A distributor of teaching materials needs a learning companion for nurseries and primary schools. Children of 3 to 11 use it to record their voices, take pictures and films, and play them back. It is a hand-held recorder, camera and player in the shape of a small figure, with a face on a screen, a belly that lights up, and a buzz that the hand feels. It also notices being stroked and keeps the time while switched off. A child who cannot see well must find the record control by touch.

It lives on classroom tables, gets wiped daily with a damp cloth, and falls off those tables. Staff charge it overnight from a 5 V USB supply, or stand it in a wooden dock that the distributor will cut to suit. The dock has four spring contacts and must take the figure one way round only. Staff change a standard memory card without tools. The distributor's accessories need two 8 by 2 mm magnets in the back, which a child must never reach.

The maker moulds plastics and assembles small electronic toys by hand. No mould may have more than two slides, and the open product must not be turned over during assembly.

| Target | Value |
|---|---|
| Yearly volume | 10,000 |
| Height | at most 150 mm |
| Width and depth | at most 95 mm |
| Mass | at most 220 g |
| Use on one charge | 8 h |
| Recharge | at most 10 h |
| Fall onto a hard floor | 850 mm, still works |
| Pull on any part a child can grip | 90 N, nothing comes off (memory card excepted) |
| Tipped and let go | stands up again from 25 degrees |
| Dock contacts | 0.2 N each, held by the figure's own weight |

The designer's answer:

**What a fall from the table asks**

The fall sets most of the structure. At an estimated 185 g, 850 mm gives 0.185 × 9.81 × 0.85 = 1.54 J. If shell and floor together give 2 mm, the mean force is 770 N, and I design for 800 N. The mean deceleration is 850 / 2 = 425 g, so a 35 g cell pushes with about 150 N. The 2 mm is my assumption and needs a drop test. A springy shell peaks near twice the mean. In a blow to one side of the visor, the head carrier's brim would then yield and its screws' threads strip, so the peak must be worked out, and the brim thickened and given more screws to suit.

For the tilt, I expect the centre of mass below 60 mm. The foot must then reach 60 × tan 25° = 28 mm from the axis. A foot ring of 66 mm outside diameter gives 33 mm.

**One figure, split front and back**

The figure is a round belly 86 mm across, a neck of about 48 mm and a ball head of 71 mm, 133 mm high in all. Nothing in the brief asks the head to turn, so it doesn't.

A separate head, screwed on at the neck, is the obvious alternative. A blow of 800 N at the head's centre, 27.5 mm above the neck, makes 22 N·m there. Four screws inside the 44 mm bore would stand at most 28 mm apart, so the loaded pair would carry 790 N. That is 20 MPa of shear in their threads, close to what ABS bears. With a seam from crown to foot, the neck is two half tubes. Even if they bend separately, the same moment gives about 20 MPa at their edges, half of yield. Each half also leaves its mould straight to the front or back, with no undercut at the neck.

Four 2.2 mm screws close the halves. They sit in deep wells that stay open, because plugs would be small parts. The seam is lapped by 1 mm.

**A face behind one dark pane**

The screen is a 1.28 inch round panel with a 32.4 mm lit circle. An oval visor of about 55 by 36 mm in smoked polycarbonate covers it, so the panel's edge and the light sensor disappear when dark. The visor goes in from behind on a flange, and a wall of the head carrier backs that flange all round. A blow goes through the visor into this wall: 800 N over about 200 mm² is 4 MPa.

The camera sits in the forehead and looks 18 degrees up, with a 60 degree field. A child's face 250 mm above the lens and 600 mm away is 23 degrees up, near the middle of the picture. A level camera would have it near the upper edge.

**Keys with nothing to pick off**

Six moving keys would mean six gaps to wipe and six parts to pull at. I use touch sensing through the wall instead. The symbols are sunk 0.6 mm into the 2.2 mm chest, and the record ring has a dot 0.5 mm high to find by finger. One copper-clad film carries the six pads and a seventh for stroking. It lies on a cylindrical seat, so a flat blank only curves one way. Two sprung bronze leaves on the head board serve the photo and film marks on the crown.

**Light, sound and buzz**

The belly window is opal polycarbonate. Lamps shine through a white box from about 29 mm behind the window's middle, which gives their light room to spread. The box also backs the window's flange, so its four screws take a belly-first fall at 200 N each. Over 2.85 mm of full thread that is 200 / (π × 2.2 × 2.85) = 10 MPa of shear in the ABS. A blow to one side can load two alone, at 20 MPa, so they must become 9.5 mm long; the model still has 6.5 mm.

The speaker, 23 by 5 mm, fires sideways out of the head through 1.4 mm holes. A rubber cap seals it to its baffle. The microphone sits in rubber under the crown.

The buzz comes from a bought coin motor, 10 by 3 mm, with its own bearing and no gearing. Its 0.4 g rotor, about 1.7 mm off centre at 12,000 rpm, pulls with about 1 N against a robot that weighs 1.8 N. The rotor takes 0.04 mN·m × 1,257 rad/s = 0.05 W, and the motor draws 3 V × 80 mA = 0.24 W.

**A school day from one cell**

Eight hours at 0.7 W is 5.6 Wh. Two AA cells of 2 Ah give 4.8 Wh and fall short. Three would do, but at about 27 g each they bring the robot to 231 g, over the limit. A flat lithium-polymer cell of 1.8 Ah gives 6.66 Wh at 35 g. It lies low behind the main board, in a tray whose floor parts the two. Foam on both faces lets it swell.

The charger gives the cell 0.28 A, while a separate path feeds the robot. A 1.1 A fuse stands against a 0.95 A peak. The clock draws 0.5 µA ahead of the power switch, so it runs when the robot is off.

The dock's post enters a well of 18 by 7 mm, 8 mm behind the axis. This allows one way round only if the dock also centres the foot in a round recess, which the distributor must cut. Four contacts push up with 0.8 N, under half the weight.

**A port that keeps its cover**

USB socket and card share one opening of 36 by 13.4 mm, with room for a plug's body and a fingertip. A soft TPU cover closes it. Torn off, it would be a small part, so it hangs on a 3.6 mm tail with an 8 mm head, trapped behind a welded panel. A pull of 90 N gives 90 / 10.2 = 8.8 MPa in the tail, about a third of what TPU bears. The magnets lie behind a welded cap.

**Tools for ten thousand**

This volume pays for injection moulds. Housing and carriers are ABS, the shells with an antimicrobial additive; the panes are polycarbonate. Most ribs are 1.3 mm against the 2.2 mm wall, to limit sink marks. The head carrier's 5 mm blocks may show some, out of sight. The front shell needs two slides, for the sound holes and the crown, and the rear shell one. Foams and film are cut on steel-rule dies.

**Nearly everything enters from the back**

The front shell lies face down. Panes and touch film go in first, then the head carrier with display and camera, the head board, the microphone, the light box, the main board, and the base plate with its board. The rear shell is built up separately with port, speaker and cell.

A 34-way flat cable, 17.5 mm wide, runs through the neck. A 14-way one joins base and main boards, and an 8-way one serves the touch film. Only the speaker's and cell's leads cross to the rear shell. They are long enough for it to lie open on the left while the robot is tested. Then four screws close it. To change the cell, the same four open it and four more free the tray. Of the 30 screws, 26 are 6.5 mm long and the head carrier's four 9.5 mm.

**Check against the brief**

- Height: met, 133 of 150 mm. Width and depth: met, 86 of 95 mm.
- Mass: met on the estimate of 185 g against 220 g; to be weighed.
- Use: met when new, 6.66 / 0.7 = 9.5 h. It falls to 8 h once the cell is down to 84% of its capacity.
- Recharge: 1.8 / 0.28 = 6.4 h at full current, about 7.5 h with the taper, to be tested.
- Fall: not shown at the peak force, and to be tested. At 1.6 mm, the cell tray's ears would have little margin, about 34 MPa in ABS that yields near 40. If they break, the lithium cell comes loose, so they are 2.2 mm thick: 34 × (1.6 / 2.2)² = 18 MPa. The head carrier's brim takes a blow on the visor about 4 mm from its four screws, and a strip 1.8 mm thick and 13 mm wide at each would see 200 × 4 / 7 = 114 MPa and yield. A blow to one side of the visor can fall on two screws alone, so the brim is 5 mm thick there, for 400 × 4 / (13 × 5² / 6) = 30 MPa. The threads of 6.5 mm screws would then bear 22 MPa. The four screws here are 9.5 mm long, with their heads sunk into the brim, and bear 400 / (π × 2.2 × 3.75) = 15 MPa.
- Pull: to be tested. The cover's tail holds by calculation; its soft head in the 3.9 mm slot and the panel's weld have yet to be worked out. A rubber foot ring could only be stuck on, and a sticky film holds about 1 N per mm of width, so 3.5 mm won't hold 90 N. The ring is therefore moulded in one with the base plate, whose rim both shells enclose. This gives up the rubber's grip on the table.
- Tilt: atan(33 / 60) = 29 degrees on the estimated centre of mass; to be tested.
- Dock: met if the distributor cuts the round recess, 0.8 N against 1.8 N. They press 8 mm behind the axis, so from about 1.8 × 33 / 41 / 4 = 0.36 N each they would tip the robot forward.
- Slides: met, two at most. Assembly: met for the front shell, which is never turned while open; the rear one, with everything in it fastened, is folded over onto it.
- Magnets: met as drawn. About 1 mm of the rear shell covers them outside, and their cap is inside the closed robot. The drop test must show that this thin wall stays whole.
- Card: met, a fingernail opens the cover and a push frees the card.
- Volume: suits the tools chosen.
- Wiping: to be tested. The seam is lapped but not sealed, and the open screw wells collect dirt: they need covers that hold 90 N.

Two more trade-offs remain. Switched off, the robot keeps time but can't ring an alarm. At loud moments during charging it draws up to 1.2 A from the supply, so a weak USB port won't do; the distributor must still say what its supplies give.

The drop test and the 90 N pull are still to come.

design.py (build123d, millimetres) builds the pieces and their assembly, and ends with product, the parts list, where each made piece names the folder of its shop programs. Part 1 of 2:

FILE: design.py
"""Kitt, a learning companion: a recorder, camera and player in the shape of a small figure."""

import functools
import math

from build123d import *


# The figure: turned about Z from tangent arcs and a cone
HEIGHT = 133
WALL = 2.2
DRAFT, RIB_DRAFT = 1, 0.6
FLOOR_R, SIDE_R, ROOT_R = 0.8, 1, 0.4  # inside corners: wall to floor or dome, wall to wall, and the roots of the cradle's ears and the visor's flange
BELLY_R, BELLY_Z = 43, 19
FOOT_ARC, HIP_ARC, SHOULDER_ARC, NECK_ARC = 48, 90, 28, 4
HIP_ANGLE, CHEST_ANGLE = 8, 28
HEAD_R = 35.5
HEAD_Z = HEIGHT - HEAD_R
SOLE_Z, SOLE_R, SOLE_SLOPE, SOLE_EDGE = 0.8, 35.3, 4, 0.5
GATE_PAD = (1.8, 2.4)  # a flat under the foot, beside the seam, where the gate is cut off
GROOVE_Z = (2.4, 4.55)  # takes the base plate's rim
LIP_H, LIP_FROM, SEAM_PLAY = 1, 7, 0.12  # lapped seam

# Face
FACE_Z = 99
SCOOP_R, SCOOP_Y, SCOOP_Z, SCOOP_EDGE = 28, -47, 99.5, 2  # the bevel round the visor is a cylinder across the head
VISOR_A, VISOR_B = 27.5, 18.3
VISOR_R, VISOR_TIP, VISOR_WALL, VISOR_EDGE = 38, -32, 1.6, 1  # bulge and wall
FLANGE_T, PANE_PLAY = 1.2, 0.15
EYE_Z, EYE_A, EYE_B = 125.6, 3.7, 2.7  # camera opening
EYE_DISH, EYE_EDGE, EYE_SUNK = 0.6, 0.8, 0.9  # its rim is dished and blended
EYE_T, EYE_LAP, EYE_BACK = 1.1, 0.8, -13.4  # the window and its rebate
CROWN_X, CROWN_Y, CROWN_DEPTH = 10.8, -6.8, 0.5
MIC_Y, MIC_PORT = -3.4, 1
SOUND_D, SOUND_PITCH, SOUND_FIRST = 1.4, 3, 3.2
SOUND_COLUMNS = {-1: (8,), 1: (8, 8, 6)}  # holes in each column before and behind the seam

# Chest and belly, as (x, z)
ARCH = [(26.9, 9), (27.7, 14.6), (28.1, 20), (27.7, 25.3), (26.4, 30.5), (23.9, 36), (19, 41.2), (11.2, 44.7), (0, 46)]
ARCH_SILL, ARCH_LEAN = 2.8, 8
SYMBOL_DEPTH, SYMBOL_DRAFT = 0.6, 24  # the walls slope so that the mould leaves them
MENU_Z, MENU_PITCH, MENU_BAR = 63.8, 1.9, (9, 1.3)
RECORD_Z, RECORD_D, RECORD_RING, DOT_D, DOT_H = 51.7, 8.8, 1.4, 1.5, 0.5
KEY_X, KEY_Z, KEY_LEAN, STOP_SIDE = 12.2, 50.5, 13, 7.6
PLAY = [(-16.9, 53.3), (-15, 45.3), (-9.3, 51)]
ARROWS = [(27.4, 43.7), (25.5, 49.2), (23.8, 46.7), (21.4, 51.1), (18.2, 43.2), (22.7, 44.2), (22.2, 41.4)]
ARROWS_AT = (22.8, 45.8)
DIFFUSER_WALL, DIFFUSER_LAP, DIFFUSER_FOOT = 2, 1.8, 4.9

# Screws and their bosses: thread-forming 2.2 x 6.5, but 9.5 long in the head carrier
SCREW_D, SCREW_L, SCREW_HEAD = 2.2, 6.5, 4.2
PILOT_D, CLEAR_D, BOSS_D, EAR_D, EAR_T = 1.75, 2.5, 4.6, 5.4, 1.6
LEAD_IN = 0.3
JOIN_Y, TUBE_D, TUBE_BORE, WELL_EDGE = -8, 7, 4.6, 0.5  # the wells stay open: a plug would be a small part
JOIN_R = 28.5
HEAD_JOIN_ANGLE, BODY_JOIN_X = 32, 34.5
HEAD_JOINS = [(s * JOIN_R * math.sin(math.radians(HEAD_JOIN_ANGLE)), HEAD_Z + JOIN_R * math.cos(math.radians(HEAD_JOIN_ANGLE))) for s in (1, -1)]
BODY_JOINS = [(s * BODY_JOIN_X, BELLY_Z) for s in (1, -1)]

# Inside the head
BOARD_T = 1
MASK_Y, MASK_T, BRIM_Y, BRIM_T, BRIM_R = -19, 1, -15.4, 1.8, 27.3
BACKING_A, BACKING_B, BACKING_T = VISOR_A + 0.8, VISOR_B + 1.2, 1.4  # the carrier's wall behind the visor's flange
DISPLAY_D, DISPLAY_T, DISPLAY_LIT, DISPLAY_TAB = 35.6, 1.6, 32.4, (14, 20.3)  # 1.28 inch round panel
FOAM_T, FOAM_FIT, PAD_CORNER = 1, 0.7, 1
DISPLAY_Y = MASK_Y + MASK_T + FOAM_FIT
CARRIER_SCREWS = [(s * x, z) for x, z in ((8.5, 121.8), (11.5, 77.2)) for s in (1, -1)]
LONG_SCREW_L, BLOCK_T, BLOCK_GRIP, BLOCK_D = 9.5, 5, 3.7, 6.6  # the brim is thicker at its screws, whose heads are sunk into it
BLOCKS = [((0, 119.2), 26.4, 5.6), *(((s * 14.5, 80.5), 13, 4.3) for s in (1, -1))]
HEAD_BOARD_Y, HEAD_BOARD, HEAD_POST = -9, (44, 37.6), (19, 15.8)
HEAD_BOARD_SCREWS = [(-s * HEAD_POST[0], FACE_Z + s * HEAD_POST[1]) for s in (1, -1)]
HEAD_BOARD_PEGS, PEG_D, PEG_HOLE = [(-x, z) for x, z in HEAD_BOARD_SCREWS], 1.8, 2.1
DISPLAY_PAD = (24, 12, 8)  # 1.8 times the area of the gasket, which it squeezes by 29%
CAMERA_SIDE, CAMERA_T, BARREL_D, BARREL_L, CAMERA_PLAY = 6, 2, 4.6, 2.9, 0.1
CAMERA_Y, CAMERA_Z, CAMERA_TILT = -12.4, 124.6, 18  # it looks up from the table at the child, and its 60 degree field clears the forehead
CAMERA_SEAT, CAMERA_SEAT_Y, CAMERA_SEAT_Z = (8.8, 7.8), -10.2, 123.2
LIGHT_SENSOR_X = 22.6
MIC_D, MIC_T, BOOT_D, BOOT_H, BOOT_GRIP = 4, 1.5, 6.2, 3, 0.94
SPEAKER_D, SPEAKER_RIM, SPEAKER_H, SPEAKER_MAGNET = 23, 2.2, 5, 13
BAFFLE_X, BAFFLE_HOLE, RIB_T, CLOTH_T = -29.2, 19, 1.3, 0.2
RAMP = (0.5, 1.5)  # the lead-in on each side of the speaker's slot
SEAL_D, SEAL_BORE, SEAL_GRIP, SEAL_SKIRT = 24.2, 19, 0.1, 2.1  # a rubber cap round the speaker's rim
SEAL_T, SEAL_BEAD, SEAL_SQUEEZE, BEAD_D, BEAD_W = 0.9, 0.6, 0.35, 21.8, 2.4  # only its sloping bead meets the baffle
CLOTH_X = BAFFLE_X - SEAL_SQUEEZE + SEAL_BEAD + SEAL_T
SPEAKER_X = CLOTH_X + CLOTH_T
SPEAKER_BACK_X = SPEAKER_X + SPEAKER_RIM + 0.12
RETAINER_SCREWS = [(-24.6, HEAD_Z + s * 16.2) for s in (1, -1)]
CROWN_FLAT = 11  # the flats under the crown marks
LEAF_T, LEAF_STEM, LEAF_PADDLE, LEAF_CORNERS, LEAF_BEND, LEAF_FREE = 0.15, (7, 2.4), (6, 7), (0.5, 2.5), 0.4, 8  # it is bent 8 degrees more open than it sits
LEAF_LEG, LEAF_HOLE = (1.4, 0.8), 1.2  # soldered through the head board

# Inside the body
FLEX_T, FLEX_GLUE, FLEX_CORNER = 0.2, 0.05, 1.5
FLEX_R, FLEX_TILT, FLEX_AXIS = 35.4, 31, (0, 9.5, 50)  # its seat is a leaning cylinder, within 0.9 of the chest's inner face
FLEX_OUTLINE = [(26.5, 41.5), (25.4, 48.5), (19.5, 55), (13, 66)]  # its right edge, as (x, z)
FLEX_PEGS, FLEX_PEG_D, FLEX_PEG_H, FLEX_HOLE = [(s * KEY_X / 2, 52.8) for s in (1, -1)], 2.7, 2.5, 3
FLEX_ROW = (16.6, 53.5)  # the row of contacts that its flat cable is soldered to; the pads are listed in the order of these
FLEX_PADS = {"stop": (KEY_X, KEY_Z), "record": (0, RECORD_Z), "play": (-KEY_X, KEY_Z), "back": (-ARROWS_AT[0], ARROWS_AT[1]), "stroke": (-10, 62), "menu": (0, MENU_Z - 1), "forward": ARROWS_AT}
BOX_Y, BOX_SCREWS = -13, [(s * x, z) for x, z in ((33, 11.5), (31.5, 35)) for s in (1, -1)]
BOX_EAR, GUSSET_H, GUSSET_SLOPE = (13, 8.8), 12, 35
BOX_EDGE = 1.5  # the round of the light box's back edges ends on the mould's parting, which runs through the ears
LAMP_Z, LAMP_BOARD, LAMP_WINDOW, LAMP_SCREW = 26, (35, 30), (31, 15), 11.5
LAMP_SCREWS = [(0, LAMP_Z + s * LAMP_SCREW) for s in (1, -1)]
MOTOR_D, MOTOR_T, MOTOR_X, MOTOR_Y, MOTOR_Z = 10, 3, 24.3, BOX_Y + EAR_T, LAMP_Z
MAIN_Y, MAIN_Z, MAIN_BOARD = -5, 35.5, (50, 45)
MAIN_SCREWS = [(s * 21.5, z) for z in (16.5, 36) for s in (1, -1)]
MAIN_RESTS = [(s * 22.5, 55) for s in (1, -1)]  # behind the upper sockets
BASE_Z, BASE_T, RIM_R = 1, 2, 37.3
RING_D, RING_W = 66, 3.5  # the foot ring is one with the base plate: a child could peel off a glued one
KEY_W = 4
BASE_BOARD_Z, BASE_BOARD_T, BASE_BOARD_W, BASE_BOARD_Y = 7.9, 1.6, 51, (-7.5, 33.2)
SWITCH_Y, SWITCH_BODY, SWITCH_KNOB, SWITCH_TRAVEL, THUMB = -3, (9, 3.6, 3.5), (1.5, 1.5, 2), 2, (6, 4)
SWITCH_SPARE, KNOB_PLAY, CAP_LIFT = 0.4, 0.2, 0.3
BASE_SCREWS = [(s * x, y) for x, y in ((19.5, 22), (11.5, SWITCH_Y)) for s in (1, -1)]  # beside the sockets and beside the switch
DOCK_Y, DOCK_WELL, DOCK_PITCH, DOCK_HOLE = 8, (18, 7), 4, 2.6  # for a dock whose four pins press with 0.2 N each, under half the robot's weight
DOCK_PADS = [((k - 1.5) * DOCK_PITCH, DOCK_Y) for k in range(4)]
CELL, CELL_Y, CELL_Z, CELL_PLAY = (52, 10, 34.5), 11, 32.6, (0.75, 0.5)  # size 103450 with its protection circuit
CELL_PAD, CELL_FIT, CELL_PLATE = (42, 28, 2), 1.5, (49, 34, 1)  # foam on both faces lets it swell
CRADLE_Y, PLATE_Y = (CELL_Y + s * (CELL[1] / 2 + CELL_FIT) for s in (-1, 1))
CRADLE_EAR_Y, CRADLE_EAR_T, CRADLE_X, CRADLE_ROWS, CRADLE_NOTCH = 15, 2.2, 31.2, (26.5, 35.5), (22, 9, 45)
CRADLE_SCREWS = [(s * CRADLE_X, z) for z in CRADLE_ROWS for s in (1, -1)]
CELL_RIB_X, CELL_RIB_Z, CELL_RIB_SPAN, CELL_RIB_T = 14, 36.5, (48, 23), 1
MAGNET_D, MAGNET_T, MAGNET_X, MAGNET_Z, MAGNET_Y, CAP_Y, CAP_T = 8, 2, 5.2, 29, 40.2, 37.6, 1.2

# The port in the back
SOCKET_Z = BASE_BOARD_Z + BASE_BOARD_T
USB_AT, USB_SHELL = (-11.4, 30.9), (8.94, 7.35, 3.26)  # USB type C receptacle
CARD_SOCKET_AT, CARD_SOCKET, CARD_TONGUE = (4.2, 29.6), (13.85, 15.95, 1.68), (15.8, 38.3)
CARD, CARD_AT = (11, 15, 0.76), (CARD_SOCKET_AT[0] + 0.4, CARD_SOCKET_AT[1] + 2.2)  # microSD
PORT, PORT_CORNER, PORT_Z = (36, 13.4), 2.5, 13.9  # room for a plug's body of 12.35 x 6.5, and for a fingertip on the card
PANEL_Y, PANEL_T, PANEL_LAP, HOOD_T, HOOD_H = 33.4, 1.2, 1.2, 1.1, 2.4
PORT_FLOOR = PANEL_Y + PANEL_T
COVER_T, COVER_PLAY, COVER_PULL, COVER_TURN = 1.2, 0.12, 9.5, 180
TAIL_AT, TAIL_D, TAIL_HEAD = (-16, 18), 3.6, (8, 2.5)  # 10 mm2 of TPU bear the 90 N pull test for toys three times over
CATCHES, CATCH_L, CATCH_H, CATCH_W = [(-7, 1), (10, 1), (-11.4, -1)], 6, 0.35, 1.8  # as (x, upper or lower edge)
NAIL_W, NAIL_LIP, NAIL_FLOOR = 8, 2.2, 35.9


def tan(degrees):
    return math.tan(math.radians(degrees))


def polar(centre, radius, degrees):
    return (centre[0] + radius * math.cos(math.radians(degrees)), centre[1] + radius * math.sin(math.radians(degrees)))


def across(y):
    """The upright plane at y, drawn as seen from the front; it extrudes toward the front."""
    return Plane.XZ.offset(-y)


def rearward(x, y, z):
    """A place whose Z points to the back, and whose Y points up."""
    return Plane((x, y, z), x_dir=(-1, 0, 0), z_dir=(0, 1, 0))


def forward(x, y, z):
    """A place whose Z points to the front, and whose Y points up."""
    return Plane((x, y, z), x_dir=(1, 0, 0), z_dir=(0, -1, 0))


def sideways(x):
    """A place on the speaker's axis, whose Z points into the head."""
    return Plane((x, 0, HEAD_Z), x_dir=(0, 1, 0), z_dir=(1, 0, 0))


def cone(start, way, length, d, draft=0):
    """A pin of diameter d at start, which grows along its way by the draft."""
    plane = Plane(start, z_dir=way)
    return Solid.make_cone(d / 2, d / 2 + length * tan(draft), length, plane) if draft else Solid.make_cylinder(d / 2, length, plane)


def pins(places, y0, y1, d, draft=0):
    """Pins along Y at each (x, z), of diameter d at y0."""
    return [cone((x, y0, z), (0, y1 - y0, 0), abs(y1 - y0), d, draft) for x, z in places]


def posts(places, z0, z1, d, draft=0):
    """Pins along Z at each (x, y), of diameter d at z0."""
    return [cone((x, y, z0), (0, 0, z1 - z0), abs(z1 - z0), d, draft) for x, y in places]


def lead_in(start, way, d):
    """The chamfer at the mouth of a hole."""
    return cone(start, way, LEAD_IN + 0.1, d + 2 * LEAD_IN, -45)


def pilots(places, start, end, axis="Y"):
    """Cored holes for the screws, each with its lead-in."""
    way = Vector(0, end - start, 0) if axis == "Y" else Vector(0, 0, end - start)
    mouths = [(a, start, b) if axis == "Y" else (a, b, start) for a, b in places]
    return [cone(at, way, way.length, PILOT_D, -RIB_DRAFT) + lead_in(at, way, PILOT_D) for at in mouths]


def drafted(outline, plane, length, draft):
    """An outline(grow) on the plane, drawn out along its normal; it grows by the draft."""
    faces = [plane * outline(0), plane.offset(length) * outline(abs(length) * tan(draft))]
    return Solid.make_loft([f.outer_wire() for f in faces], ruled=True)


def oblong(at, w, h, r=0):
    def outline(grow):
        with BuildSketch() as sketch, Locations(at):
            RectangleRounded(w + 2 * grow, h + 2 * grow, r + grow) if r else Rectangle(w + 2 * grow, h + 2 * grow)
        return sketch.face()
    return outline


def oval(z, a, b):
    def outline(grow):
        with BuildSketch() as sketch, Locations((0, z)):
            Ellipse(a + grow, b + grow)
        return sketch.face()
    return outline


def arch(more, sill, corner=0):
    """The belly window's outline, wider by more, on a sill at that height whose corners have that radius."""
    def outline(grow):
        (wide, middle), top = max(ARCH), ARCH[-1][1]
        g = more + grow
        right = [(x * (1 + g / wide), z + g * max(z - middle, 0) / (top - middle)) for x, z in ARCH]
        left = [(-x, z) for x, z in right[-2::-1]]
        x, z = right[0][0] - (right[0][1] - sill + grow) * tan(ARCH_LEAN), sill - grow
        with BuildSketch() as sketch:
            with BuildLine():
                Spline(*right, *left, tangents=[(tan(ARCH_LEAN), 1), (tan(ARCH_LEAN), -1)])
                Polyline(left[-1], (-x, z), (x, z), right[0])
            make_face()
            if corner:
                fillet(sketch.vertices().group_by(Axis.Y)[0], corner + grow)
        return sketch.face()
    return outline


def arcs():
    """The centres of the foot, hip, shoulder and neck arcs, as (radius, z)."""
    foot, hip = (BELLY_R - FOOT_ARC, BELLY_Z), (BELLY_R - HIP_ARC, BELLY_Z)
    shoulder = polar(hip, HIP_ARC - SHOULDER_ARC, HIP_ANGLE)
    start, way = Vector(polar(shoulder, SHOULDER_ARC + NECK_ARC, CHEST_ANGLE)), Vector(polar((0, 0), 1, CHEST_ANGLE + 90))
    to_head = Vector(0, HEAD_Z) - start
    run = to_head.dot(way) - math.sqrt((HEAD_R + NECK_ARC) ** 2 - to_head.cross(way).length ** 2)
    return foot, hip, shoulder, tuple(start + way * run)[:2]


@functools.cache
def profile(inset, floor=-6):
    """Half the figure's section above the floor, inset from its skin."""
    foot, hip, shoulder, neck = arcs()
    chin = math.degrees(math.atan2(neck[1] - HEAD_Z, neck[0]))
    low = polar(foot, FOOT_ARC - inset, math.degrees(math.asin((floor - BELLY_Z) / (FOOT_ARC - inset))))
    widest, hip_end = (BELLY_R - inset, BELLY_Z), polar(hip, HIP_ARC - inset, HIP_ANGLE)
    chest = polar(shoulder, SHOULDER_ARC - inset, CHEST_ANGLE), polar(neck, NECK_ARC + inset, CHEST_ANGLE + 180)
    jaw, top = polar((0, HEAD_Z), HEAD_R - inset, chin), (0, HEIGHT - inset)
    with BuildSketch() as sketch:
        with BuildLine():
            Polyline(top, (0, floor), low)
            RadiusArc(low, widest, inset - FOOT_ARC)
            RadiusArc(widest, hip_end, inset - HIP_ARC)
            RadiusArc(hip_end, chest[0], inset - SHOULDER_ARC)
            Line(*chest)
            RadiusArc(chest[1], jaw, NECK_ARC + inset)
            ThreePointArc(jaw, (HEAD_R - inset, HEAD_Z), top)
        make_face()
    return sketch.face()


def turned(section):
    return Solid.revolve(Plane.XZ * section, 360, Axis.Z)


@functools.cache
def skin(inset):
    """The figure as a solid, inset from its outside."""
    return turned(profile(inset))


def ball(radius):
    return Solid.make_sphere(radius, Plane((0, 0, HEAD_Z)))


def scoop(deeper):
    return Solid.make_cylinder(SCOOP_R + deeper, 4 * HEAD_R, Plane((-2 * HEAD_R, SCOOP_Y, SCOOP_Z), x_dir=(0, -1, 0), z_dir=(1, 0, 0)))


def seam_band(outer, inner, start):
    """A strip that follows the seam up both sides and over the crown."""
    half = profile(outer, start) - profile(inner)
    return half + half.mirror(Plane.YZ)


def on_chest(x, z):
    """The plane that touches the chest's cone at that point; its normal looks inward."""
    start = polar(arcs()[2], SHOULDER_ARC, CHEST_ANGLE)
    r = start[0] - (z - start[1]) * tan(CHEST_ANGLE)
    point = Vector(x, -math.sqrt(r * r - x * x), z)
    return Plane(point, z_dir=-Vector(point.X, point.Y, r * tan(CHEST_ANGLE)))


def on_flex(x, z, inset):
    """The plane that touches the touch flex's seat at that point, inset from it; its normal looks inward."""
    along, ahead = Vector(0, tan(FLEX_TILT), 1).normalized(), Vector(0, -1, tan(FLEX_TILT)).normalized()
    out = Vector(x, 0, 0) + ahead * math.sqrt((FLEX_R - inset) ** 2 - x * x)
    return Plane(out + FLEX_AXIS + along * ((z - FLEX_AXIS[2] - out.Z) / along.Z), x_dir=along.cross(out), z_dir=-out)


def on_crown(x, y, inset):
    """The plane under that point of the crown; its normal looks inward."""
    normal = Vector(x, y, math.sqrt(HEAD_R**2 - x * x - y * y)).normalized()
    return Plane(Vector(0, 0, HEAD_Z) + normal * (HEAD_R - inset), z_dir=-normal)


CROWN_INSET = WALL + 0.3
CROWN_FLATS = [on_crown(s * CROWN_X, CROWN_Y, CROWN_INSET) for s in (1, -1)]
LEAF_ANGLE = math.degrees(math.acos(-CROWN_Y / HEAD_R))
BOOT_PLACE = on_crown(0, MIC_Y, WALL + 0.05)
CAMERA_PLACE = Plane((0, CAMERA_Y, CAMERA_Z), x_dir=(1, 0, 0), z_dir=(0, -1, tan(CAMERA_TILT)))


def leaf_place(flat):
    """A touch electrode's stem lies on the front of the head board and points at the flat that its paddle presses on."""
    out, y = Vector(-flat.z_dir.X, 0, -flat.z_dir.Z).normalized(), HEAD_BOARD_Y - LEAF_T
    corner = (HEAD_R - CROWN_INSET - y * CROWN_Y / HEAD_R) / math.sin(math.radians(LEAF_ANGLE))
    return Plane(Vector(0, y, HEAD_Z) + out * (corner - (LEAF_BEND + LEAF_T) * tan(LEAF_ANGLE / 2) - LEAF_STEM[0]), x_dir=out, z_dir=(0, 1, 0))


@functools.cache
def blank_shell(side):
    """The bare wall of the front (-1) or rear (1) half, with the flange and rib that take the base plate."""
    with BuildSketch() as outside:
        add(profile(0))
        Polygon((0, SOLE_Z), (0, -10), (50, -10), (50, SOLE_Z + (50 - SOLE_R) * tan(SOLE_SLOPE)), (SOLE_R, SOLE_Z), align=None, mode=Mode.SUBTRACT)
        fillet(outside.vertices().sort_by(Axis.Y)[:3].sort_by(Axis.X)[-1], SOLE_EDGE)
    with BuildSketch() as inside:
        add(profile(WALL))
        slope = [(r, GROOVE_Z[0] + (r - RIM_R) * tan(SOLE_SLOPE)) for r in (50, SOLE_R)]
        Polygon((SOLE_R, -10), (50, -10), *slope, align=None, mode=Mode.SUBTRACT)
    with BuildSketch() as rib:
        under = [(r, GROOVE_Z[1] - (r - RIM_R) * tan(SOLE_SLOPE)) for r in (SOLE_R + 0.2, RIM_R + 2.2)]
        Polygon(*under, (under[1][0], under[0][1] + RIB_T + 0.4), (under[0][0], under[0][1] + RIB_T), align=None)
    with BuildPart() as room:
        add(turned(inside.face()))
        if side < 0:
            add(scoop(WALL), mode=Mode.SUBTRACT)
    with BuildPart() as ledge:
        add(turned(rib.face()))
        if side < 0:
            add(drafted(oblong((0, 0), 2 * (max(ARCH)[0] + DIFFUSER_LAP), 30), across(0), BELLY_R, -DRAFT), mode=Mode.SUBTRACT)
    with BuildPart() as shell:
        add(turned(outside.face()))
        if side < 0:
            add(scoop(0), mode=Mode.SUBTRACT)
            fillet(shell.faces().filter_by(GeomType.CYLINDER).edges(), SCOOP_EDGE)
        add(room.part, mode=Mode.SUBTRACT)
        add(ledge.part)
        with Locations((SOLE_R, 0, SOLE_Z)):
            Box(GATE_PAD[0], 2 * GATE_PAD[1], 0.5, align=(Align.MIN, Align.CENTER, Align.MIN))
        split(bisect_by=Plane.XZ, keep=Keep.TOP if side < 0 else Keep.BOTTOM)
    return shell.part


def slot_mouth(side):
    """The ramps that lead the speaker into its slot, and each shell over its gasket."""
    width = SPEAKER_BACK_X - BAFFLE_X + 2 * RAMP[0]
    return drafted(oblong(((BAFFLE_X + SPEAKER_BACK_X) / 2, HEAD_Z), width, 60), across(0), -side * RAMP[1], -math.degrees(math.atan2(*RAMP)))


def baffle(side):
    """Half the wall that seals the speaker's rim to the sound holes."""
    with BuildPart() as wall:
        add(drafted(oblong((BAFFLE_X - RIB_T / 2, HEAD_Z), RIB_T, 50), across(0), -side * 25, RIB_DRAFT))
        add(cone((-HEAD_R, 0, HEAD_Z), (1, 0, 0), 10, BAFFLE_HOLE), mode=Mode.SUBTRACT)
        add([slot_mouth(side), cone((BAFFLE_X + 0.3, 0, HEAD_Z), (-1, 0, 0), 0.8, BAFFLE_HOLE + 1.4, -45)], mode=Mode.SUBTRACT)
    return wall.part


def sound_holes(side):
    places = [(side * (SOUND_FIRST + k * SOUND_PITCH), HEAD_Z + (i - (n - 1) / 2) * SOUND_PITCH) for k, n in enumerate(SOUND_COLUMNS[side]) for i in range(n)]
    return [cone((BAFFLE_X - RIB_T - 0.25, y, z), (-1, 0, 0), 6, SOUND_D) for y, z in places]


def microphone_port():
    return posts([(0, MIC_Y)], HEIGHT - WALL - 0.5, HEIGHT + 1, MIC_PORT)[0]


def sheared(punch, plane, above):
    """A punch that starts at y = 0, sheared along Y so that it starts that far before the plane."""
    n = plane.z_dir
    return punch.transform_geometry(Matrix([[1, 0, 0, 0], [-n.X / n.Y, 1, -n.Z / n.Y, plane.origin.dot(n) / n.Y - above], [0, 0, 1, 0]]))


def symbol(sketch, at, draft=SYMBOL_DRAFT):
    """A symbol as seen from the front, sunk along the mould's pull with sloping walls, and sheared to lie along the chest."""
    above, deep = 0.15, 1.45
    with BuildSketch() as floor:
        add(sketch)
        offset(amount=-(deep - above) * tan(draft), kind=Kind.INTERSECTION)
    punch = Solid.make_loft([across(0) * sketch.face().outer_wire(), across(deep - above) * floor.face().outer_wire()], ruled=True)
    return sheared(punch, on_chest(*at), above)


def chest_symbols():
    """Menu, record, play, stop, back and forward."""
    with BuildSketch() as bar, Locations((0, MENU_Z)):
        RectangleRounded(*MENU_BAR, MENU_BAR[1] / 2 - 0.01)
    with BuildSketch() as ring, Locations((0, RECORD_Z)):
        Circle(RECORD_D / 2)
    with BuildSketch() as island, Locations((0, RECORD_Z)):
        Circle(RECORD_D / 2 - RECORD_RING)
    with BuildSketch() as stop, Locations((KEY_X, KEY_Z)):
        Rectangle(STOP_SIDE, STOP_SIDE, rotation=-KEY_LEAN)
    with BuildSketch() as play:
        Polygon(*PLAY, align=None)
    with BuildSketch() as arrows:
        Polygon(*ARROWS, align=None)
    with BuildPart() as marks:
        with Locations([(0, k * MENU_PITCH * tan(CHEST_ANGLE), k * MENU_PITCH) for k in (-1, 0, 1)]):
            add(symbol(bar.sketch, (0, MENU_Z)))
        add([symbol(ring.sketch, (0, RECORD_Z)), symbol(stop.sketch, (KEY_X, KEY_Z)), symbol(play.sketch, (-KEY_X, KEY_Z))])
        add(symbol(island.sketch, (0, RECORD_Z), -SYMBOL_DRAFT), mode=Mode.SUBTRACT)
        add(forth := symbol(arrows.sketch, ARROWS_AT))
        mirror(forth, Plane.YZ)
        add(skin(SYMBOL_DEPTH), mode=Mode.SUBTRACT)
    return marks.part


def crown_symbols():
    """A film camera on the left and a still camera on the right, as seen from above."""
    with BuildSketch() as marks:
        with Locations((-CROWN_X, CROWN_Y)):
            with Locations((0, -1)):
                RectangleRounded(7, 3.6, 0.4)
            with Locations((-1.9, 1.7), (1.5, 1.9)):
                Circle(1.5)
            Polygon((3, -0.7), (3, -1.3), (5.8, -2.6), (5.8, 0.6), align=None)
            with Locations((0, -1)):
                Circle(0.9, mode=Mode.SUBTRACT)
        with Locations((CROWN_X + 0.8, CROWN_Y)):
            RectangleRounded(9.4, 5.8, 0.6)
            with Locations((0, 3)):
                RectangleRounded(4.4, 2, 0.4)
            Circle(2.2, mode=Mode.SUBTRACT)
            Circle(1.1)
    return marks.sketch


def eye(grow=0):
    """The camera opening, which widens inward."""
    return drafted(oval(EYE_Z, EYE_A + grow - 0.1, EYE_B + grow - 0.1), across(-27), -17, DRAFT)


def eye_dish():
    """The dished rim of the camera opening."""
    deep = 1.1
    punch = drafted(oval(EYE_Z, EYE_A + EYE_DISH * 1.5, EYE_B + EYE_DISH * 1.5), across(0), -2 * deep, -math.degrees(math.atan2(EYE_DISH, deep)))
    return sheared(punch, on_crown(0, -math.sqrt(HEAD_R**2 - (EYE_Z - HEAD_Z) ** 2), 0), 0.2)


def visor_opening(grow=0):
    return drafted(oval(FACE_Z, VISOR_A + grow - 0.15, VISOR_B + grow - 0.15), across(-34), -21, DRAFT)


def belly_opening(grow, sill):
    return drafted(arch(grow - 0.2, sill + 0.1), across(-BELLY_R - 2), -25, DRAFT)


def flex_cylinder(inset):
    along = Vector(0, tan(FLEX_TILT), 1)
    return cone(Vector(FLEX_AXIS) - along * 35, along, 60, 2 * (FLEX_R - inset))


def flex_prism(more, holes=()):
    """The touch flex's outline, wider by more, drawn through the chest."""
    right = [(x + more, z + more) for x, z in FLEX_OUTLINE]
    with BuildPart() as prism:
        with BuildSketch(across(-10)) as outline:
            Polygon((right[0][0], right[0][1] - 2 * more), *right[1:], *((-x, z) for x, z in right[:0:-1]), (-right[0][0], right[0][1] - 2 * more), align=None)
            add(arch(DIFFUSER_LAP + 0.7 - more, ARCH_SILL)(0), mode=Mode.SUBTRACT)
            fillet([v for v in outline.vertices() if abs(v.X) > 1], FLEX_CORNER)
        extrude(amount=BELLY_R - 10)
        add(pins(holes, -10, -BELLY_R, FLEX_HOLE), mode=Mode.SUBTRACT)
    return prism.part


@functools.cache
def make_front_shell():
    joins, seat = HEAD_JOINS + BODY_JOINS, flex_prism(0.4)
    with BuildPart() as ribs:
        add(pins(joins, JOIN_Y, -BELLY_R, BOSS_D, RIB_DRAFT) + pins(BOX_SCREWS, BOX_Y, -BELLY_R, BOSS_D, RIB_DRAFT))
        add(pins(CARRIER_SCREWS, BRIM_Y, -HEAD_R, BOSS_D, RIB_DRAFT))
        add([baffle(-1), *(drafted(oblong(at, RIB_T, 4), across(MAIN_Y), 20, RIB_DRAFT) for at in MAIN_RESTS)])
        for s in (1, -1):
            add(drafted(oblong((s * (BOOT_D + RIB_T) / 2, HEIGHT - 2), RIB_T, 4), across(-0.5), 15, RIB_DRAFT))
        add([cone(plane.origin, -plane.z_dir, 1, CROWN_FLAT) for plane in CROWN_FLATS])
        add([seat - flex_cylinder(0), *pins(FLEX_PEGS, on_flex(*FLEX_PEGS[0], 0).origin.Y + FLEX_PEG_H, -HEAD_R, FLEX_PEG_D, DRAFT)])
        add(skin(WALL / 2), mode=Mode.INTERSECT)
        add(scoop(WALL / 2), mode=Mode.SUBTRACT)
    with BuildPart() as rebate:  # for the camera window and the stub of its gate
        add([eye(EYE_LAP), *pins([(EYE_A + EYE_LAP, EYE_Z)], -HEAD_R, -10, 1.6)])
        add(ball(HEAD_R - EYE_SUNK), mode=Mode.INTERSECT)
    with BuildPart() as crown:
        with BuildSketch(Plane.XY.offset(HEIGHT + 1)):
            add(crown_symbols())
        extrude(amount=-10)
        add(ball(HEAD_R - CROWN_DEPTH), mode=Mode.SUBTRACT)
    with BuildPart() as shell:
        add(blank_shell(-1))
        add(eye() + eye_dish(), mode=Mode.SUBTRACT)
        fillet([e for e in shell.edges(Select.LAST) if (e @ 0.5 - Vector(0, 0, HEAD_Z)).length > HEAD_R - 0.01 and abs((e @ 0.5).X) < 2 * EYE_A], EYE_EDGE)
        add(visor_opening(), mode=Mode.SUBTRACT)
        fillet(shell.edges(Select.NEW).sort_by(Axis.Y)[-1], ROOT_R)  # its inner edge clears the root of the visor's flange
        add([rebate.part, belly_opening(0, ARCH_SILL)], mode=Mode.SUBTRACT)
        add([chest_symbols(), crown.part, seat & flex_cylinder(0)], mode=Mode.SUBTRACT)
        with Locations(on_chest(0, RECORD_Z).offset(DOT_D / 2 - DOT_H).origin):
            Sphere(DOT_D / 2)
        add(ribs.part)
        with BuildSketch(across(0)):  # seam lip
            add(seam_band(WALL / 2, WALL, LIP_FROM))
        extrude(amount=LIP_H, dir=(0, 1, 0))
        add(sound_holes(-1) + [microphone_port()], mode=Mode.SUBTRACT)
        add(pilots(HEAD_JOINS, JOIN_Y, -16.5) + pilots(BODY_JOINS, JOIN_Y, -21), mode=Mode.SUBTRACT)
        add(pilots(BOX_SCREWS, BOX_Y, -22) + pilots(CARRIER_SCREWS[:2], BRIM_Y, -21.5) + pilots(CARRIER_SCREWS[2:], BRIM_Y, -23.4), mode=Mode.SUBTRACT)
    return shell.part


def port_outline(more):
    return oblong((0, PORT_Z), PORT[0] + 2 * more, PORT[1] + 2 * more, PORT_CORNER + more)


def port_recess(grow=0):
    return drafted(port_outline(grow), across(PORT_FLOOR), -10, RIB_DRAFT)


def nail_scoop(grow=0):
    """The hollow beside the port, by which a nail gets under the cover's lip."""
    return drafted(oblong((PORT[0] / 2 + 3, PORT_Z), 10, NAIL_W + 2 * grow), across(NAIL_FLOOR - grow), -8, 5)


def catch_pockets():
    return [drafted(oblong((x, PORT_Z + s * PORT[1] / 2), CATCH_L + 1, 2 * CATCH_H + 0.6), across(PORT_FLOOR), -CATCH_W, -4) for x, s in CATCHES]


@functools.cache
def make_rear_shell():
    joins, magnets = HEAD_JOINS + BODY_JOINS, [(s * MAGNET_X, MAGNET_Z) for s in (1, -1)]
    seat = SEAL_D / 2 + 0.1
    with BuildPart() as speaker_rib:
        add(drafted(oblong((SPEAKER_BACK_X + RIB_T / 2, HEAD_Z), RIB_T, 50), across(0), -28, RIB_DRAFT))
        add([cone((-HEAD_R, 0, HEAD_Z), (1, 0, 0), 15, SPEAKER_MAGNET + 4), slot_mouth(1)], mode=Mode.SUBTRACT)
    with BuildPart() as ribs:
        add([baffle(1), speaker_rib.part, *pins(CRADLE_SCREWS, CRADLE_EAR_Y, BELLY_R, BOSS_D, RIB_DRAFT)])
        middle, width = (BAFFLE_X + SPEAKER_BACK_X) / 2, SPEAKER_BACK_X - BAFFLE_X + RIB_T + RAMP[0]
        for z, y in ((seat + RIB_T / 2 + 0.1, 0), (-seat - RIB_T / 2 - 0.1, 0), (0, seat)):
            add(drafted(oblong((middle, HEAD_Z + z), width, RIB_T), across(y), y - 22, RIB_DRAFT))
        add(pins(RETAINER_SCREWS, 0, HEAD_R, BOSS_D, RIB_DRAFT) + pins(joins, JOIN_Y, BELLY_R, TUBE_D, RIB_DRAFT))
        add(drafted(port_outline(PANEL_LAP + RIB_T), across(PANEL_Y + 0.2), -10, RIB_DRAFT))
        add(pins(magnets, CAP_Y, BELLY_R, MAGNET_D + 2.8, DRAFT))
        for x, w, h in ((0, CELL_RIB_SPAN[0], CELL_RIB_T), *((s * CELL_RIB_X, CELL_RIB_T, CELL_RIB_SPAN[1]) for s in (1, -1))):  # behind the cell plate
            add(drafted(oblong((x, CELL_RIB_Z), w, h), across(PLATE_Y + CELL_PLATE[2]), -25, RIB_DRAFT))
        with Locations((0, RIM_R, sum(GROOVE_Z) / 2)):  # key for the base plate
            Box(KEY_W, 2.6, 3)
        add(skin(WALL / 2), mode=Mode.INTERSECT)
    with BuildPart() as rebate:  # for the port panel and the stub of its gate; a lug is left, which shuts the panel's notch behind the cover's tail
        add([drafted(outline, across(PORT_FLOOR), 8, DRAFT) for outline in (port_outline(PANEL_LAP + 0.1), oblong((PORT[0] / 2 + PANEL_LAP, PORT_Z), 3.4, 3.4))])
        add(drafted(oblong((-PORT[0] / 2 - 2, TAIL_AT[1]), 4, TAIL_D), across(PORT_FLOOR), 8, -DRAFT), mode=Mode.SUBTRACT)
    with BuildPart() as shell:
        add(blank_shell(1))
        add(ribs.part)
        add(pins(joins, JOIN_Y, JOIN_Y + EAR_T, CLEAR_D) + pins(joins, JOIN_Y + EAR_T, BELLY_R, TUBE_BORE, RIB_DRAFT), mode=Mode.SUBTRACT)
        fillet([e for e in shell.edges(Select.LAST) if e.geom_type == GeomType.BSPLINE and min(math.dist(at, ((e @ 0.5).X, (e @ 0.5).Z)) for at in joins) < TUBE_D / 2], WELL_EDGE)
        with BuildSketch(across(-1)):  # rebate for the seam lip
            add(seam_band(WALL / 2 - SEAM_PLAY, WALL + SEAM_PLAY, LIP_FROM - 0.3))
        extrude(amount=1 + LIP_H + 0.2, dir=(0, 1, 0), mode=Mode.SUBTRACT)
        add(pilots(RETAINER_SCREWS, 0, 14) + sound_holes(1), mode=Mode.SUBTRACT)
        add(pilots(CRADLE_SCREWS[:2], CRADLE_EAR_Y, 25.5) + pilots(CRADLE_SCREWS[2:], CRADLE_EAR_Y, 23), mode=Mode.SUBTRACT)
        add([lead_in((x, CAP_Y, z), (0, 1, 0), MAGNET_D + 0.2) for x, z in magnets], mode=Mode.SUBTRACT)
        add(pins(magnets, MAGNET_Y, CAP_Y - 1, MAGNET_D + 0.2), mode=Mode.SUBTRACT)
        add([rebate.part, port_recess(), nail_scoop(), *catch_pockets()], mode=Mode.SUBTRACT)
    return shell.part


def visor_dome(inset):
    return Solid.make_sphere(VISOR_R - inset, Plane((0, VISOR_TIP + VISOR_R, FACE_Z), x_dir=(0, 1, 0), z_dir=(0, 0, 1)))


VISOR_FLANGE = oval(FACE_Z, VISOR_A + 1, VISOR_B + 1.5)


@functools.cache
def make_visor():
    with BuildPart() as flange:
        with BuildSketch(across(-10)):
            add(VISOR_FLANGE(0))
        extrude(amount=20)
        add(scoop(WALL + 0.05), mode=Mode.SUBTRACT)
    with BuildPart() as room:
        add(visor_opening(-PANE_PLAY - VISOR_WALL))
        add(visor_dome(VISOR_WALL), mode=Mode.INTERSECT)
        fillet(room.faces().filter_by(GeomType.SPHERE).edges(), FLOOR_R)
    with BuildPart() as visor:
        add(visor_opening(-PANE_PLAY))
        add(visor_dome(0), mode=Mode.INTERSECT)
        fillet(visor.faces().filter_by(GeomType.SPHERE).edges(), VISOR_EDGE)
        add(flange.part)
        fillet(visor.edges(Select.NEW).sort_by(SortBy.LENGTH)[-1], ROOT_R)
        add(scoop(WALL + 0.05 + FLANGE_T), mode=Mode.INTERSECT)
        add(room.part, mode=Mode.SUBTRACT)
    return visor.part


@functools.cache
def make_camera_window():
    with BuildPart() as pane:
        add(eye(EYE_LAP - PANE_PLAY))
        add(ball(HEAD_R - EYE_SUNK - 0.05), mode=Mode.INTERSECT)
        add(ball(HEAD_R - EYE_SUNK - 0.05 - EYE_T), mode=Mode.SUBTRACT)
        split(bisect_by=across(EYE_BACK))  # blunts its upper edge
    return pane.part


@functools.cache
def make_diffuser():
    with BuildPart() as flange:
        add(belly_opening(DIFFUSER_LAP, DIFFUSER_FOOT))
        add(skin(WALL + 0.05), mode=Mode.INTERSECT)
    with BuildPart() as room:
        add(belly_opening(-DIFFUSER_WALL, -3))
        with Locations((0, 0, DIFFUSER_FOOT + 0.4)):
            Box(2 * BELLY_R, 2 * BELLY_R, 10, align=(Align.CENTER, Align.CENTER, Align.MAX))
        add(skin(DIFFUSER_WALL), mode=Mode.INTERSECT)
    with BuildPart() as diffuser:
        add(belly_opening(-PANE_PLAY, ARCH_SILL + PANE_PLAY))
        add(skin(0), mode=Mode.INTERSECT)
        add(flange.part)
        add(skin(WALL + 0.05 + FLANGE_T), mode=Mode.SUBTRACT)
        add(room.part, mode=Mode.SUBTRACT)
    return diffuser.part


def display_outline(more):
    def outline(grow):
        with BuildSketch() as sketch:
            Circle(DISPLAY_D / 2 + more + grow)
            Rectangle(DISPLAY_TAB[0] + 2 * (more + grow), DISPLAY_TAB[1] + more + grow, align=(Align.CENTER, Align.MAX))
        return sketch.face()
    return outline


def barrel_hole():
    return pins([(0, CAMERA_Z + 0.5)], BRIM_Y, CAMERA_SEAT_Y, BARREL_D + 1, DRAFT)[0]


@functools.cache
def make_head_carrier():
    back, rear, pocket = BRIM_Y + BRIM_T, BRIM_Y + BLOCK_T, CAMERA_SIDE + 2 * CAMERA_PLAY
    with BuildPart() as blocks:  # they clear the display's way in and the front shell's bosses
        add([drafted(oblong(*block), across(rear), BLOCK_T - BRIM_T, DRAFT) for block in BLOCKS] + pins(CARRIER_SCREWS, rear, back, BLOCK_D, DRAFT))
        add(pins([(0, FACE_Z)], BRIM_Y, CAMERA_SEAT_Y, DISPLAY_D + 2, DRAFT) + pins(HEAD_JOINS, BRIM_Y, CAMERA_SEAT_Y, BOSS_D + 1.5, DRAFT), mode=Mode.SUBTRACT)
    with BuildPart() as backing:
        add(drafted(oval(FACE_Z, BACKING_A, BACKING_B), across(BRIM_Y), 10, -RIB_DRAFT))
        add(drafted(oval(FACE_Z, BACKING_A - BACKING_T, BACKING_B - BACKING_T), across(BRIM_Y), 10, RIB_DRAFT), mode=Mode.SUBTRACT)
        add(scoop(WALL + FLANGE_T + 0.08), mode=Mode.SUBTRACT)
    with BuildPart() as carrier:
        with BuildSketch(across(back)):
            with Locations((0, FACE_Z)):
                Circle(BRIM_R)
                Ellipse(BACKING_A + 0.2, BACKING_B)
            with Locations(*HEAD_JOINS):
                Circle(BOSS_D / 2 + 0.7, mode=Mode.SUBTRACT)
            with Locations(*CARRIER_SCREWS):
                Circle(EAR_D / 2)
        extrude(amount=BRIM_T)
        add([drafted(display_outline(1.2), forward(0, MASK_Y, FACE_Z), MASK_Y - BRIM_Y, 3), backing.part, blocks.part])
        add(pins(HEAD_BOARD_SCREWS, HEAD_BOARD_Y, back, BOSS_D, DRAFT) + pins(HEAD_BOARD_PEGS, HEAD_BOARD_Y, back, PEG_D + 1.2, DRAFT))
        add(pins(HEAD_BOARD_PEGS, HEAD_BOARD_Y, HEAD_BOARD_Y + 2 * BOARD_T, PEG_D, -8))
        add(drafted(oblong((0, CAMERA_SEAT_Z), *CAMERA_SEAT), across(CAMERA_SEAT_Y), CAMERA_SEAT_Y - back, DRAFT))
        add(drafted(display_outline(0.15), forward(0, MASK_Y + MASK_T, FACE_Z), MASK_Y + MASK_T - back, DRAFT), mode=Mode.SUBTRACT)
        add(drafted(display_outline(0.15), forward(0, back - LEAD_IN - 0.1, FACE_Z), -LEAD_IN - 0.1, 45), mode=Mode.SUBTRACT)
        add(pins([(0, FACE_Z)], MASK_Y, back, DISPLAY_LIT + 0.6) + pins([(LIGHT_SENSOR_X, FACE_Z)], BRIM_Y, back, 2.5), mode=Mode.SUBTRACT)
        add(pins(CARRIER_SCREWS, BRIM_Y, rear, CLEAR_D) + pilots(HEAD_BOARD_SCREWS, HEAD_BOARD_Y, BRIM_Y), mode=Mode.SUBTRACT)
        add(pins(CARRIER_SCREWS, BRIM_Y + BLOCK_GRIP, CAMERA_SEAT_Y, SCREW_HEAD + 0.4, DRAFT), mode=Mode.SUBTRACT)
        add(drafted(oblong((0, pocket / 2), pocket, 2 * pocket), CAMERA_PLACE, -2 * CAMERA_T, RIB_DRAFT), mode=Mode.SUBTRACT)
        add(drafted(oblong((0, CAMERA_Z + 1), pocket, pocket + 3), across(CAMERA_SEAT_Y - 0.5), -0.5, 45), mode=Mode.SUBTRACT)
        add(barrel_hole(), mode=Mode.SUBTRACT)
    return carrier.part

@functools.cache
def make_speaker_retainer():
    seat, x = SEAL_D / 2 + 0.05, SPEAKER_BACK_X + RIB_T + 0.3
    with BuildPart() as pocket:
        add(cone((-HEAD_R, 0, HEAD_Z), (1, 0, 0), 15, 2 * seat))
        add(drafted(oblong((SPEAKER_BACK_X - 5, HEAD_Z), 10, 40), across(0), 15, -RIB_DRAFT), mode=Mode.INTERSECT)
        add(cone((-HEAD_R, 0, HEAD_Z), (1, 0, 0), 15, SPEAKER_MAGNET + 4))
    with BuildPart() as yoke:
        add(cone((-HEAD_R, 0, HEAD_Z), (1, 0, 0), 15, 2 * (seat + 1.1)))
        add(drafted(oblong(((SPEAKER_X + x) / 2, HEAD_Z), x - SPEAKER_X, 40), across(0), 15, -RIB_DRAFT), mode=Mode.INTERSECT)
        with BuildSketch(across(0)):
            for (ear_x, ear_z), s in zip(RETAINER_SCREWS, (1, -1)):
                SlotCenterPoint((ear_x - 0.4, ear_z - s * 0.7), (ear_x, ear_z), EAR_D)
        extrude(amount=EAR_T)
        add(pocket.part, mode=Mode.SUBTRACT)
        add(pins(RETAINER_SCREWS, 0, -EAR_T, CLEAR_D), mode=Mode.SUBTRACT)
    return yoke.part


def box_ear(x, z):
    """An ear of the light box with its screw at (x, z): a channel whose two sloping gussets, one on each side of the boss, tie it to the wall."""
    s, (length, width) = math.copysign(1, x), BOX_EAR
    middle = (x + s * (EAR_D - length) / 2, z)
    with BuildPart() as channel:
        add(drafted(oblong(middle, length + 2, width - 2 * RIB_T), across(BOX_Y), GUSSET_H + 1, RIB_DRAFT))
        fillet(channel.faces().sort_by(Axis.Y)[-1].edges().filter_by(Axis.X), RIB_T / 2)
    with BuildPart() as ear:
        add(drafted(oblong(middle, length, width), across(BOX_Y + EAR_T), EAR_T + GUSSET_H, -RIB_DRAFT))
        fillet(ear.faces().sort_by(Axis.Y)[-1].edges().filter_by(Axis.X), BOX_EDGE)
        add(channel.part, mode=Mode.SUBTRACT)
        split(bisect_by=Plane((x + s * (EAR_D / 2 - 0.1), BOX_Y, z), z_dir=(-s, tan(GUSSET_SLOPE), 0)))
    return ear.part


@functools.cache
def make_light_box():
    back, depth, motor = BOX_Y + EAR_T, BELLY_R + BOX_Y, (MOTOR_X, MOTOR_Z)
    with BuildPart() as reflector:
        add(drafted(arch(0, DIFFUSER_FOOT + EAR_T, SIDE_R), across(BOX_Y), depth, RIB_DRAFT))
        fillet(reflector.faces().sort_by(Axis.Y)[-1].edges(), FLOOR_R)
    with BuildPart() as box:
        add(drafted(arch(EAR_T, DIFFUSER_FOOT, SIDE_R + EAR_T), across(back), EAR_T + depth, -RIB_DRAFT))
        fillet(box.faces().sort_by(Axis.Y)[-1].edges(), BOX_EDGE)
        add(skin(WALL + 0.08 + FLANGE_T), mode=Mode.INTERSECT)
        add([box_ear(*at) for at in BOX_SCREWS] + pins([motor], back, BOX_Y, MOTOR_D + 3))
        add(reflector.part, mode=Mode.SUBTRACT)
        add(pins(MAIN_SCREWS, MAIN_Y, back - EAR_T / 2, BOSS_D, DRAFT) + pins(LAMP_SCREWS, back - SCREW_L, BOX_Y, BOSS_D, DRAFT))
        add(pins([motor], back + MOTOR_T - 0.5, back, MOTOR_D + 2.6, DRAFT))
        add(pins([motor], back, back + MOTOR_T, MOTOR_D + 0.2) + [lead_in((MOTOR_X, back + MOTOR_T - 0.5, MOTOR_Z), (0, -1, 0), MOTOR_D + 0.2)], mode=Mode.SUBTRACT)
        add(drafted(oblong((MOTOR_X + MOTOR_D / 2, MOTOR_Z), 4, 3), across(back), -MOTOR_T, DRAFT), mode=Mode.SUBTRACT)  # for the motor's leads
        add(pilots(MAIN_SCREWS, MAIN_Y, back) + pilots(LAMP_SCREWS, back, back - SCREW_L), mode=Mode.SUBTRACT)
        with BuildSketch(across(back)):
            with Locations((0, LAMP_Z)):
                RectangleRounded(*LAMP_WINDOW, 2)
            with Locations(*BOX_SCREWS):
                Circle(CLEAR_D / 2)
        extrude(amount=EAR_T, mode=Mode.SUBTRACT)
    return box.part


def dock_well(wall):
    """The recess for the dock's post, which lies off the middle and so keys the robot."""
    return drafted(oblong((0, DOCK_Y), DOCK_WELL[0] + 2 * wall, DOCK_WELL[1] + 2 * wall, 2 + wall), Plane.XY.offset(BASE_Z), BASE_BOARD_Z - BASE_Z - 1.5 + wall, -3)


@functools.cache
def make_base_plate():
    top, rim = BASE_Z + BASE_T, (GROOVE_Z[0], GROOVE_Z[1] - 0.2)
    ring, step = RING_D / 2, SOLE_R - 0.2
    with BuildPart() as plate:
        with BuildSketch(Plane.XZ):
            Polygon((0, BASE_Z), (ring - RING_W - 0.1, BASE_Z), (ring - RING_W, 0), (ring, 0), (ring + 0.1, BASE_Z), (step, BASE_Z), (step, rim[0]),
                    (RIM_R, rim[0]), (RIM_R, rim[1] - 0.4), (RIM_R - 0.4, rim[1]), (step - 0.8, rim[1]), (step - 2, top), (0, top), align=None)
        revolve(axis=Axis.Z)
        add(posts(BASE_SCREWS, BASE_BOARD_Z, top, BOSS_D, DRAFT))
        add(dock_well(1.5))
        add(dock_well(0), mode=Mode.SUBTRACT)
        add(pilots(BASE_SCREWS, BASE_BOARD_Z, top - 0.6, "Z"), mode=Mode.SUBTRACT)
        add(posts(DOCK_PADS, BASE_BOARD_Z, top, DOCK_HOLE), mode=Mode.SUBTRACT)
        with BuildSketch(Plane.XY.offset(BASE_Z)):
            with Locations((0, SWITCH_Y)):
                RectangleRounded(THUMB[0] + SWITCH_TRAVEL + 2 * SWITCH_SPARE, THUMB[1] + 0.4, 0.5)
            with Locations((0, RIM_R)):
                Rectangle(KEY_W + 0.3, 3)
        extrude(amount=4, mode=Mode.SUBTRACT)
    return plate.part


def cell_pocket(more):
    return oblong((0, CELL_Z), CELL[0] + 2 * (CELL_PLAY[0] + more), CELL[2] + 2 * (CELL_PLAY[1] + more), SIDE_R + more)


def cradle_notches():
    """The cradle's upper corners clear the shell, and one lets the cell's leads out."""
    x, y, z = CRADLE_NOTCH
    return [drafted(oblong((s * (x + 10), z + 10), 20, 20), across(y), -12, 4) for s in (1, -1)]


@functools.cache
def make_cell_cradle():  # a tray whose floor stands between the cell and the main board
    front, rim = CRADLE_Y - EAR_T, PLATE_Y + CELL_PLATE[2]
    with BuildPart() as pocket:
        add(drafted(cell_pocket(0), across(CRADLE_Y), CRADLE_Y - rim, RIB_DRAFT))
        fillet(pocket.faces().sort_by(Axis.Y)[0].edges(), FLOOR_R)
    with BuildPart() as cradle:
        add([drafted(cell_pocket(EAR_T + 0.1), across(CRADLE_EAR_Y), CRADLE_EAR_Y - end, -RIB_DRAFT) for end in (front, rim)])
        fillet(cradle.faces().sort_by(Axis.Y)[0].edges(), FLOOR_R + EAR_T)
        with BuildSketch(across(CRADLE_EAR_Y)):
            with Locations((0, sum(CRADLE_ROWS) / 2)):
                RectangleRounded(2 * CRADLE_X + EAR_D, CRADLE_ROWS[1] - CRADLE_ROWS[0] + EAR_D, EAR_D / 2)
            with Locations(*CRADLE_SCREWS):
                Circle(CLEAR_D / 2, mode=Mode.SUBTRACT)
        extrude(amount=CRADLE_EAR_T)
        at_wall = [e for e in cradle.edges(Select.LAST) if CELL[0] / 2 < abs(e.center().X) < CRADLE_X - EAR_D / 2]
        fillet([e for e in at_wall if CRADLE_ROWS[0] - EAR_D < e.center().Z < CRADLE_ROWS[1] + EAR_D], ROOT_R)
        add(pocket.part, mode=Mode.SUBTRACT)
        add([drafted(cell_pocket(0), across(rim - 0.5), -0.5, 45), *cradle_notches()], mode=Mode.SUBTRACT)
    return cradle.part


@functools.cache
def make_switch_cap():
    flange = BASE_BOARD_Z - SWITCH_BODY[2] - BASE_Z - BASE_T - CAP_LIFT
    with BuildPart() as cap:
        with BuildSketch():
            RectangleRounded(THUMB[0] + 2 * SWITCH_TRAVEL + 2, THUMB[1] + 2.4, 1)
        extrude(amount=flange)
        with BuildSketch():
            RectangleRounded(*THUMB, 0.5)
        extrude(amount=-BASE_T)
        with Locations((0, 0, -BASE_T)), GridLocations(3.2, 0, 2, 1):  # grip for a fingernail
            Cylinder(0.5, THUMB[1], rotation=(90, 0, 0), mode=Mode.SUBTRACT)
        with BuildSketch(Plane.XY.offset(flange)):
            Rectangle(SWITCH_KNOB[0] + KNOB_PLAY, SWITCH_KNOB[1] + 2 * KNOB_PLAY)
        extrude(amount=-SWITCH_KNOB[2] - 0.05, mode=Mode.SUBTRACT)
    return cap.part


@functools.cache
def make_magnet_cap():
    with BuildPart() as cap:
        with BuildSketch():
            SlotCenterToCenter(2 * MAGNET_X, MAGNET_D + 2.8)
        extrude(amount=-CAP_T)
        with BuildSketch(), GridLocations(2 * MAGNET_X, 0, 2, 1):
            Circle(MAGNET_D / 2)
        extrude(amount=MAGNET_Y - MAGNET_T - CAP_Y - 0.05)
        chamfer(cap.edges().group_by(Axis.Z)[-1], LEAD_IN)
    return cap.part


def card_window(more):
    """Round the card socket and the board's tongue."""
    low, high = BASE_BOARD_Z - 0.15, SOCKET_Z + CARD_SOCKET[2] + 0.3
    return oblong((CARD_SOCKET_AT[0], (low + high) / 2), CARD_TONGUE[0] + 0.4 + 2 * more, high - low + 2 * more, 0.3 + more)


@functools.cache
def make_port_panel():  # the port's floor; welded in from inside, it traps the cover's tail
    with BuildPart() as hood:
        add(drafted(card_window(HOOD_T), across(PORT_FLOOR), -HOOD_H, -DRAFT))
        split(bisect_by=Plane.XY.offset(BASE_BOARD_Z + 0.2))
    with BuildPart() as panel:
        with BuildSketch(across(PORT_FLOOR)):
            add(port_outline(PANEL_LAP)(0))
            with Locations((USB_AT[0], SOCKET_Z + USB_SHELL[2] / 2)):
                RectangleRounded(USB_SHELL[0] + 0.6, USB_SHELL[2] + 0.6, 1.4, mode=Mode.SUBTRACT)
            SlotCenterPoint((TAIL_AT[0] - 5, TAIL_AT[1]), TAIL_AT, TAIL_D + 0.3, mode=Mode.SUBTRACT)
        extrude(amount=PANEL_T)
        add(hood.part)
        add(drafted(card_window(0), across(PORT_FLOOR + HOOD_H), HOOD_H + PANEL_T, DRAFT), mode=Mode.SUBTRACT)
        add(drafted(card_window(0), across(PANEL_Y + 0.4), 0.4, 45), mode=Mode.SUBTRACT)
    return panel.part


def nail_notch(more, draft):
    """The room under the cover's lip, or the wall round it."""
    return drafted(oblong((PORT[0] / 2, PORT_Z), 2 * (NAIL_LIP + more), NAIL_W + 2 * more, 1 + more), across(PORT_FLOOR), -10, draft)


@functools.cache
def make_port_cover():
    shoulder = PANEL_Y - COVER_PULL
    with BuildPart() as hollow:
        add(drafted(port_outline(-COVER_PLAY - COVER_T), across(PORT_FLOOR), -10, -RIB_DRAFT))
        add([nail_notch(COVER_T - 0.2, DRAFT), *pins([TAIL_AT], PORT_FLOOR, BELLY_R, TAIL_HEAD[0] + 0.4, DRAFT)], mode=Mode.SUBTRACT)  # the tail's root is solid
        add([nail_notch(0, -DRAFT), drafted(card_window(HOOD_T + 0.3), across(PORT_FLOOR), -10, -RIB_DRAFT)])
        add(skin(COVER_T), mode=Mode.INTERSECT)
    with BuildPart() as cover:
        add(port_recess(-COVER_PLAY))
        add(hollow.part, mode=Mode.SUBTRACT)
        add(skin(0), mode=Mode.INTERSECT)
        add(pins([TAIL_AT], PORT_FLOOR, shoulder, TAIL_D) + pins([TAIL_AT], shoulder, shoulder - TAIL_HEAD[1], TAIL_HEAD[0], -5))
        for x, s in CATCHES:
            root, tip = (PORT_Z + s * (PORT[1] / 2 + h) for h in (-COVER_PLAY - 0.1, CATCH_H))
            with BuildSketch(Plane.YZ.offset(x)):
                Polygon(*[(PORT_FLOOR, root), (PORT_FLOOR + CATCH_W + 0.5, root), (PORT_FLOOR + CATCH_W * 0.65, tip)][::s], align=None)
            extrude(amount=CATCH_L / 2, both=True)
    return cover.part


@functools.cache
def make_speaker_gasket():
    outer, grip, bead = SEAL_D / 2, SPEAKER_D / 2 - SEAL_GRIP, BEAD_D / 2
    with BuildPart() as gasket:
        with BuildSketch(Plane.XZ):
            Polygon((SEAL_BORE / 2, 0), (SEAL_BORE / 2, -SEAL_T), (bead - BEAD_W / 2, -SEAL_T), (bead - 0.15, -SEAL_T - SEAL_BEAD), (bead + 0.15, -SEAL_T - SEAL_BEAD), (outer, -SEAL_T),
                    (outer, SEAL_SKIRT), (grip + 0.2, SEAL_SKIRT), (grip, SEAL_SKIRT - 0.4), (grip, 0), align=None)
        revolve(axis=Axis.Z)
    return gasket.part


@functools.cache
def flex_face():
    """The touch flex's outer face, on its seat."""
    return (flex_cylinder(FLEX_GLUE).faces().filter_by(GeomType.CYLINDER)[0] & flex_prism(0, FLEX_PEGS)).face()


@functools.cache
def make_touch_flex():  # copper-clad film with the pads of the six chest symbols and of a stroke on the shoulder
    with BuildPart() as flex:
        thicken(flex_face(), -FLEX_T)
    return flex.part


@functools.cache
def make_touch_electrode():  # a spring leaf whose paddle lies under a crown mark
    length, width = LEAF_STEM
    knee = Axis((length, 0, LEAF_BEND + LEAF_T), (0, -1, 0))
    with BuildPart() as leaf:
        Box(length, width, LEAF_T, align=(Align.MIN, Align.CENTER, Align.MIN))
        revolve(leaf.faces().sort_by(Axis.X)[-1], knee, LEAF_ANGLE)
        with BuildSketch(Pos(knee.position) * Rot(0, -LEAF_ANGLE, 0) * Pos(0, 0, -knee.position.Z)) as paddle:
            with Locations((LEAF_BEND, 0)):
                Rectangle(*LEAF_PADDLE, align=(Align.MIN, Align.CENTER))
            for end, radius in zip((0, -1), LEAF_CORNERS):
                fillet(paddle.vertices().group_by(Axis.X)[end], radius)
            Rectangle(2 * LEAF_BEND, width, align=(Align.MIN, Align.CENTER))
        extrude(amount=LEAF_T)
        with BuildSketch(Plane.YZ) as root:
            Rectangle(LEAF_LEG[1], LEAF_T, align=(Align.CENTER, Align.MIN))
        revolve(root.sketch, Axis((0, 0, knee.position.Z), (0, 1, 0)), 90)
        with Locations((-LEAF_BEND, 0, knee.position.Z)):
            Box(LEAF_T, LEAF_LEG[1], LEAF_LEG[0], align=(Align.MAX, Align.CENTER, Align.MIN))
    return leaf.part


@functools.cache
def make_microphone_boot():
    with BuildPart() as boot:
        Cylinder(BOOT_D / 2, BOOT_H, align=(Align.CENTER, Align.CENTER, Align.MIN))
        chamfer(boot.edges().sort_by(Axis.Z)[0], LEAD_IN)
        with Locations((0, 0, BOOT_H)):
            CounterBoreHole(0.8, BOOT_GRIP * MIC_D / 2, MIC_T)
        add(lead_in((0, 0, BOOT_H), (0, 0, -1), BOOT_GRIP * MIC_D), mode=Mode.SUBTRACT)
    return boot.part
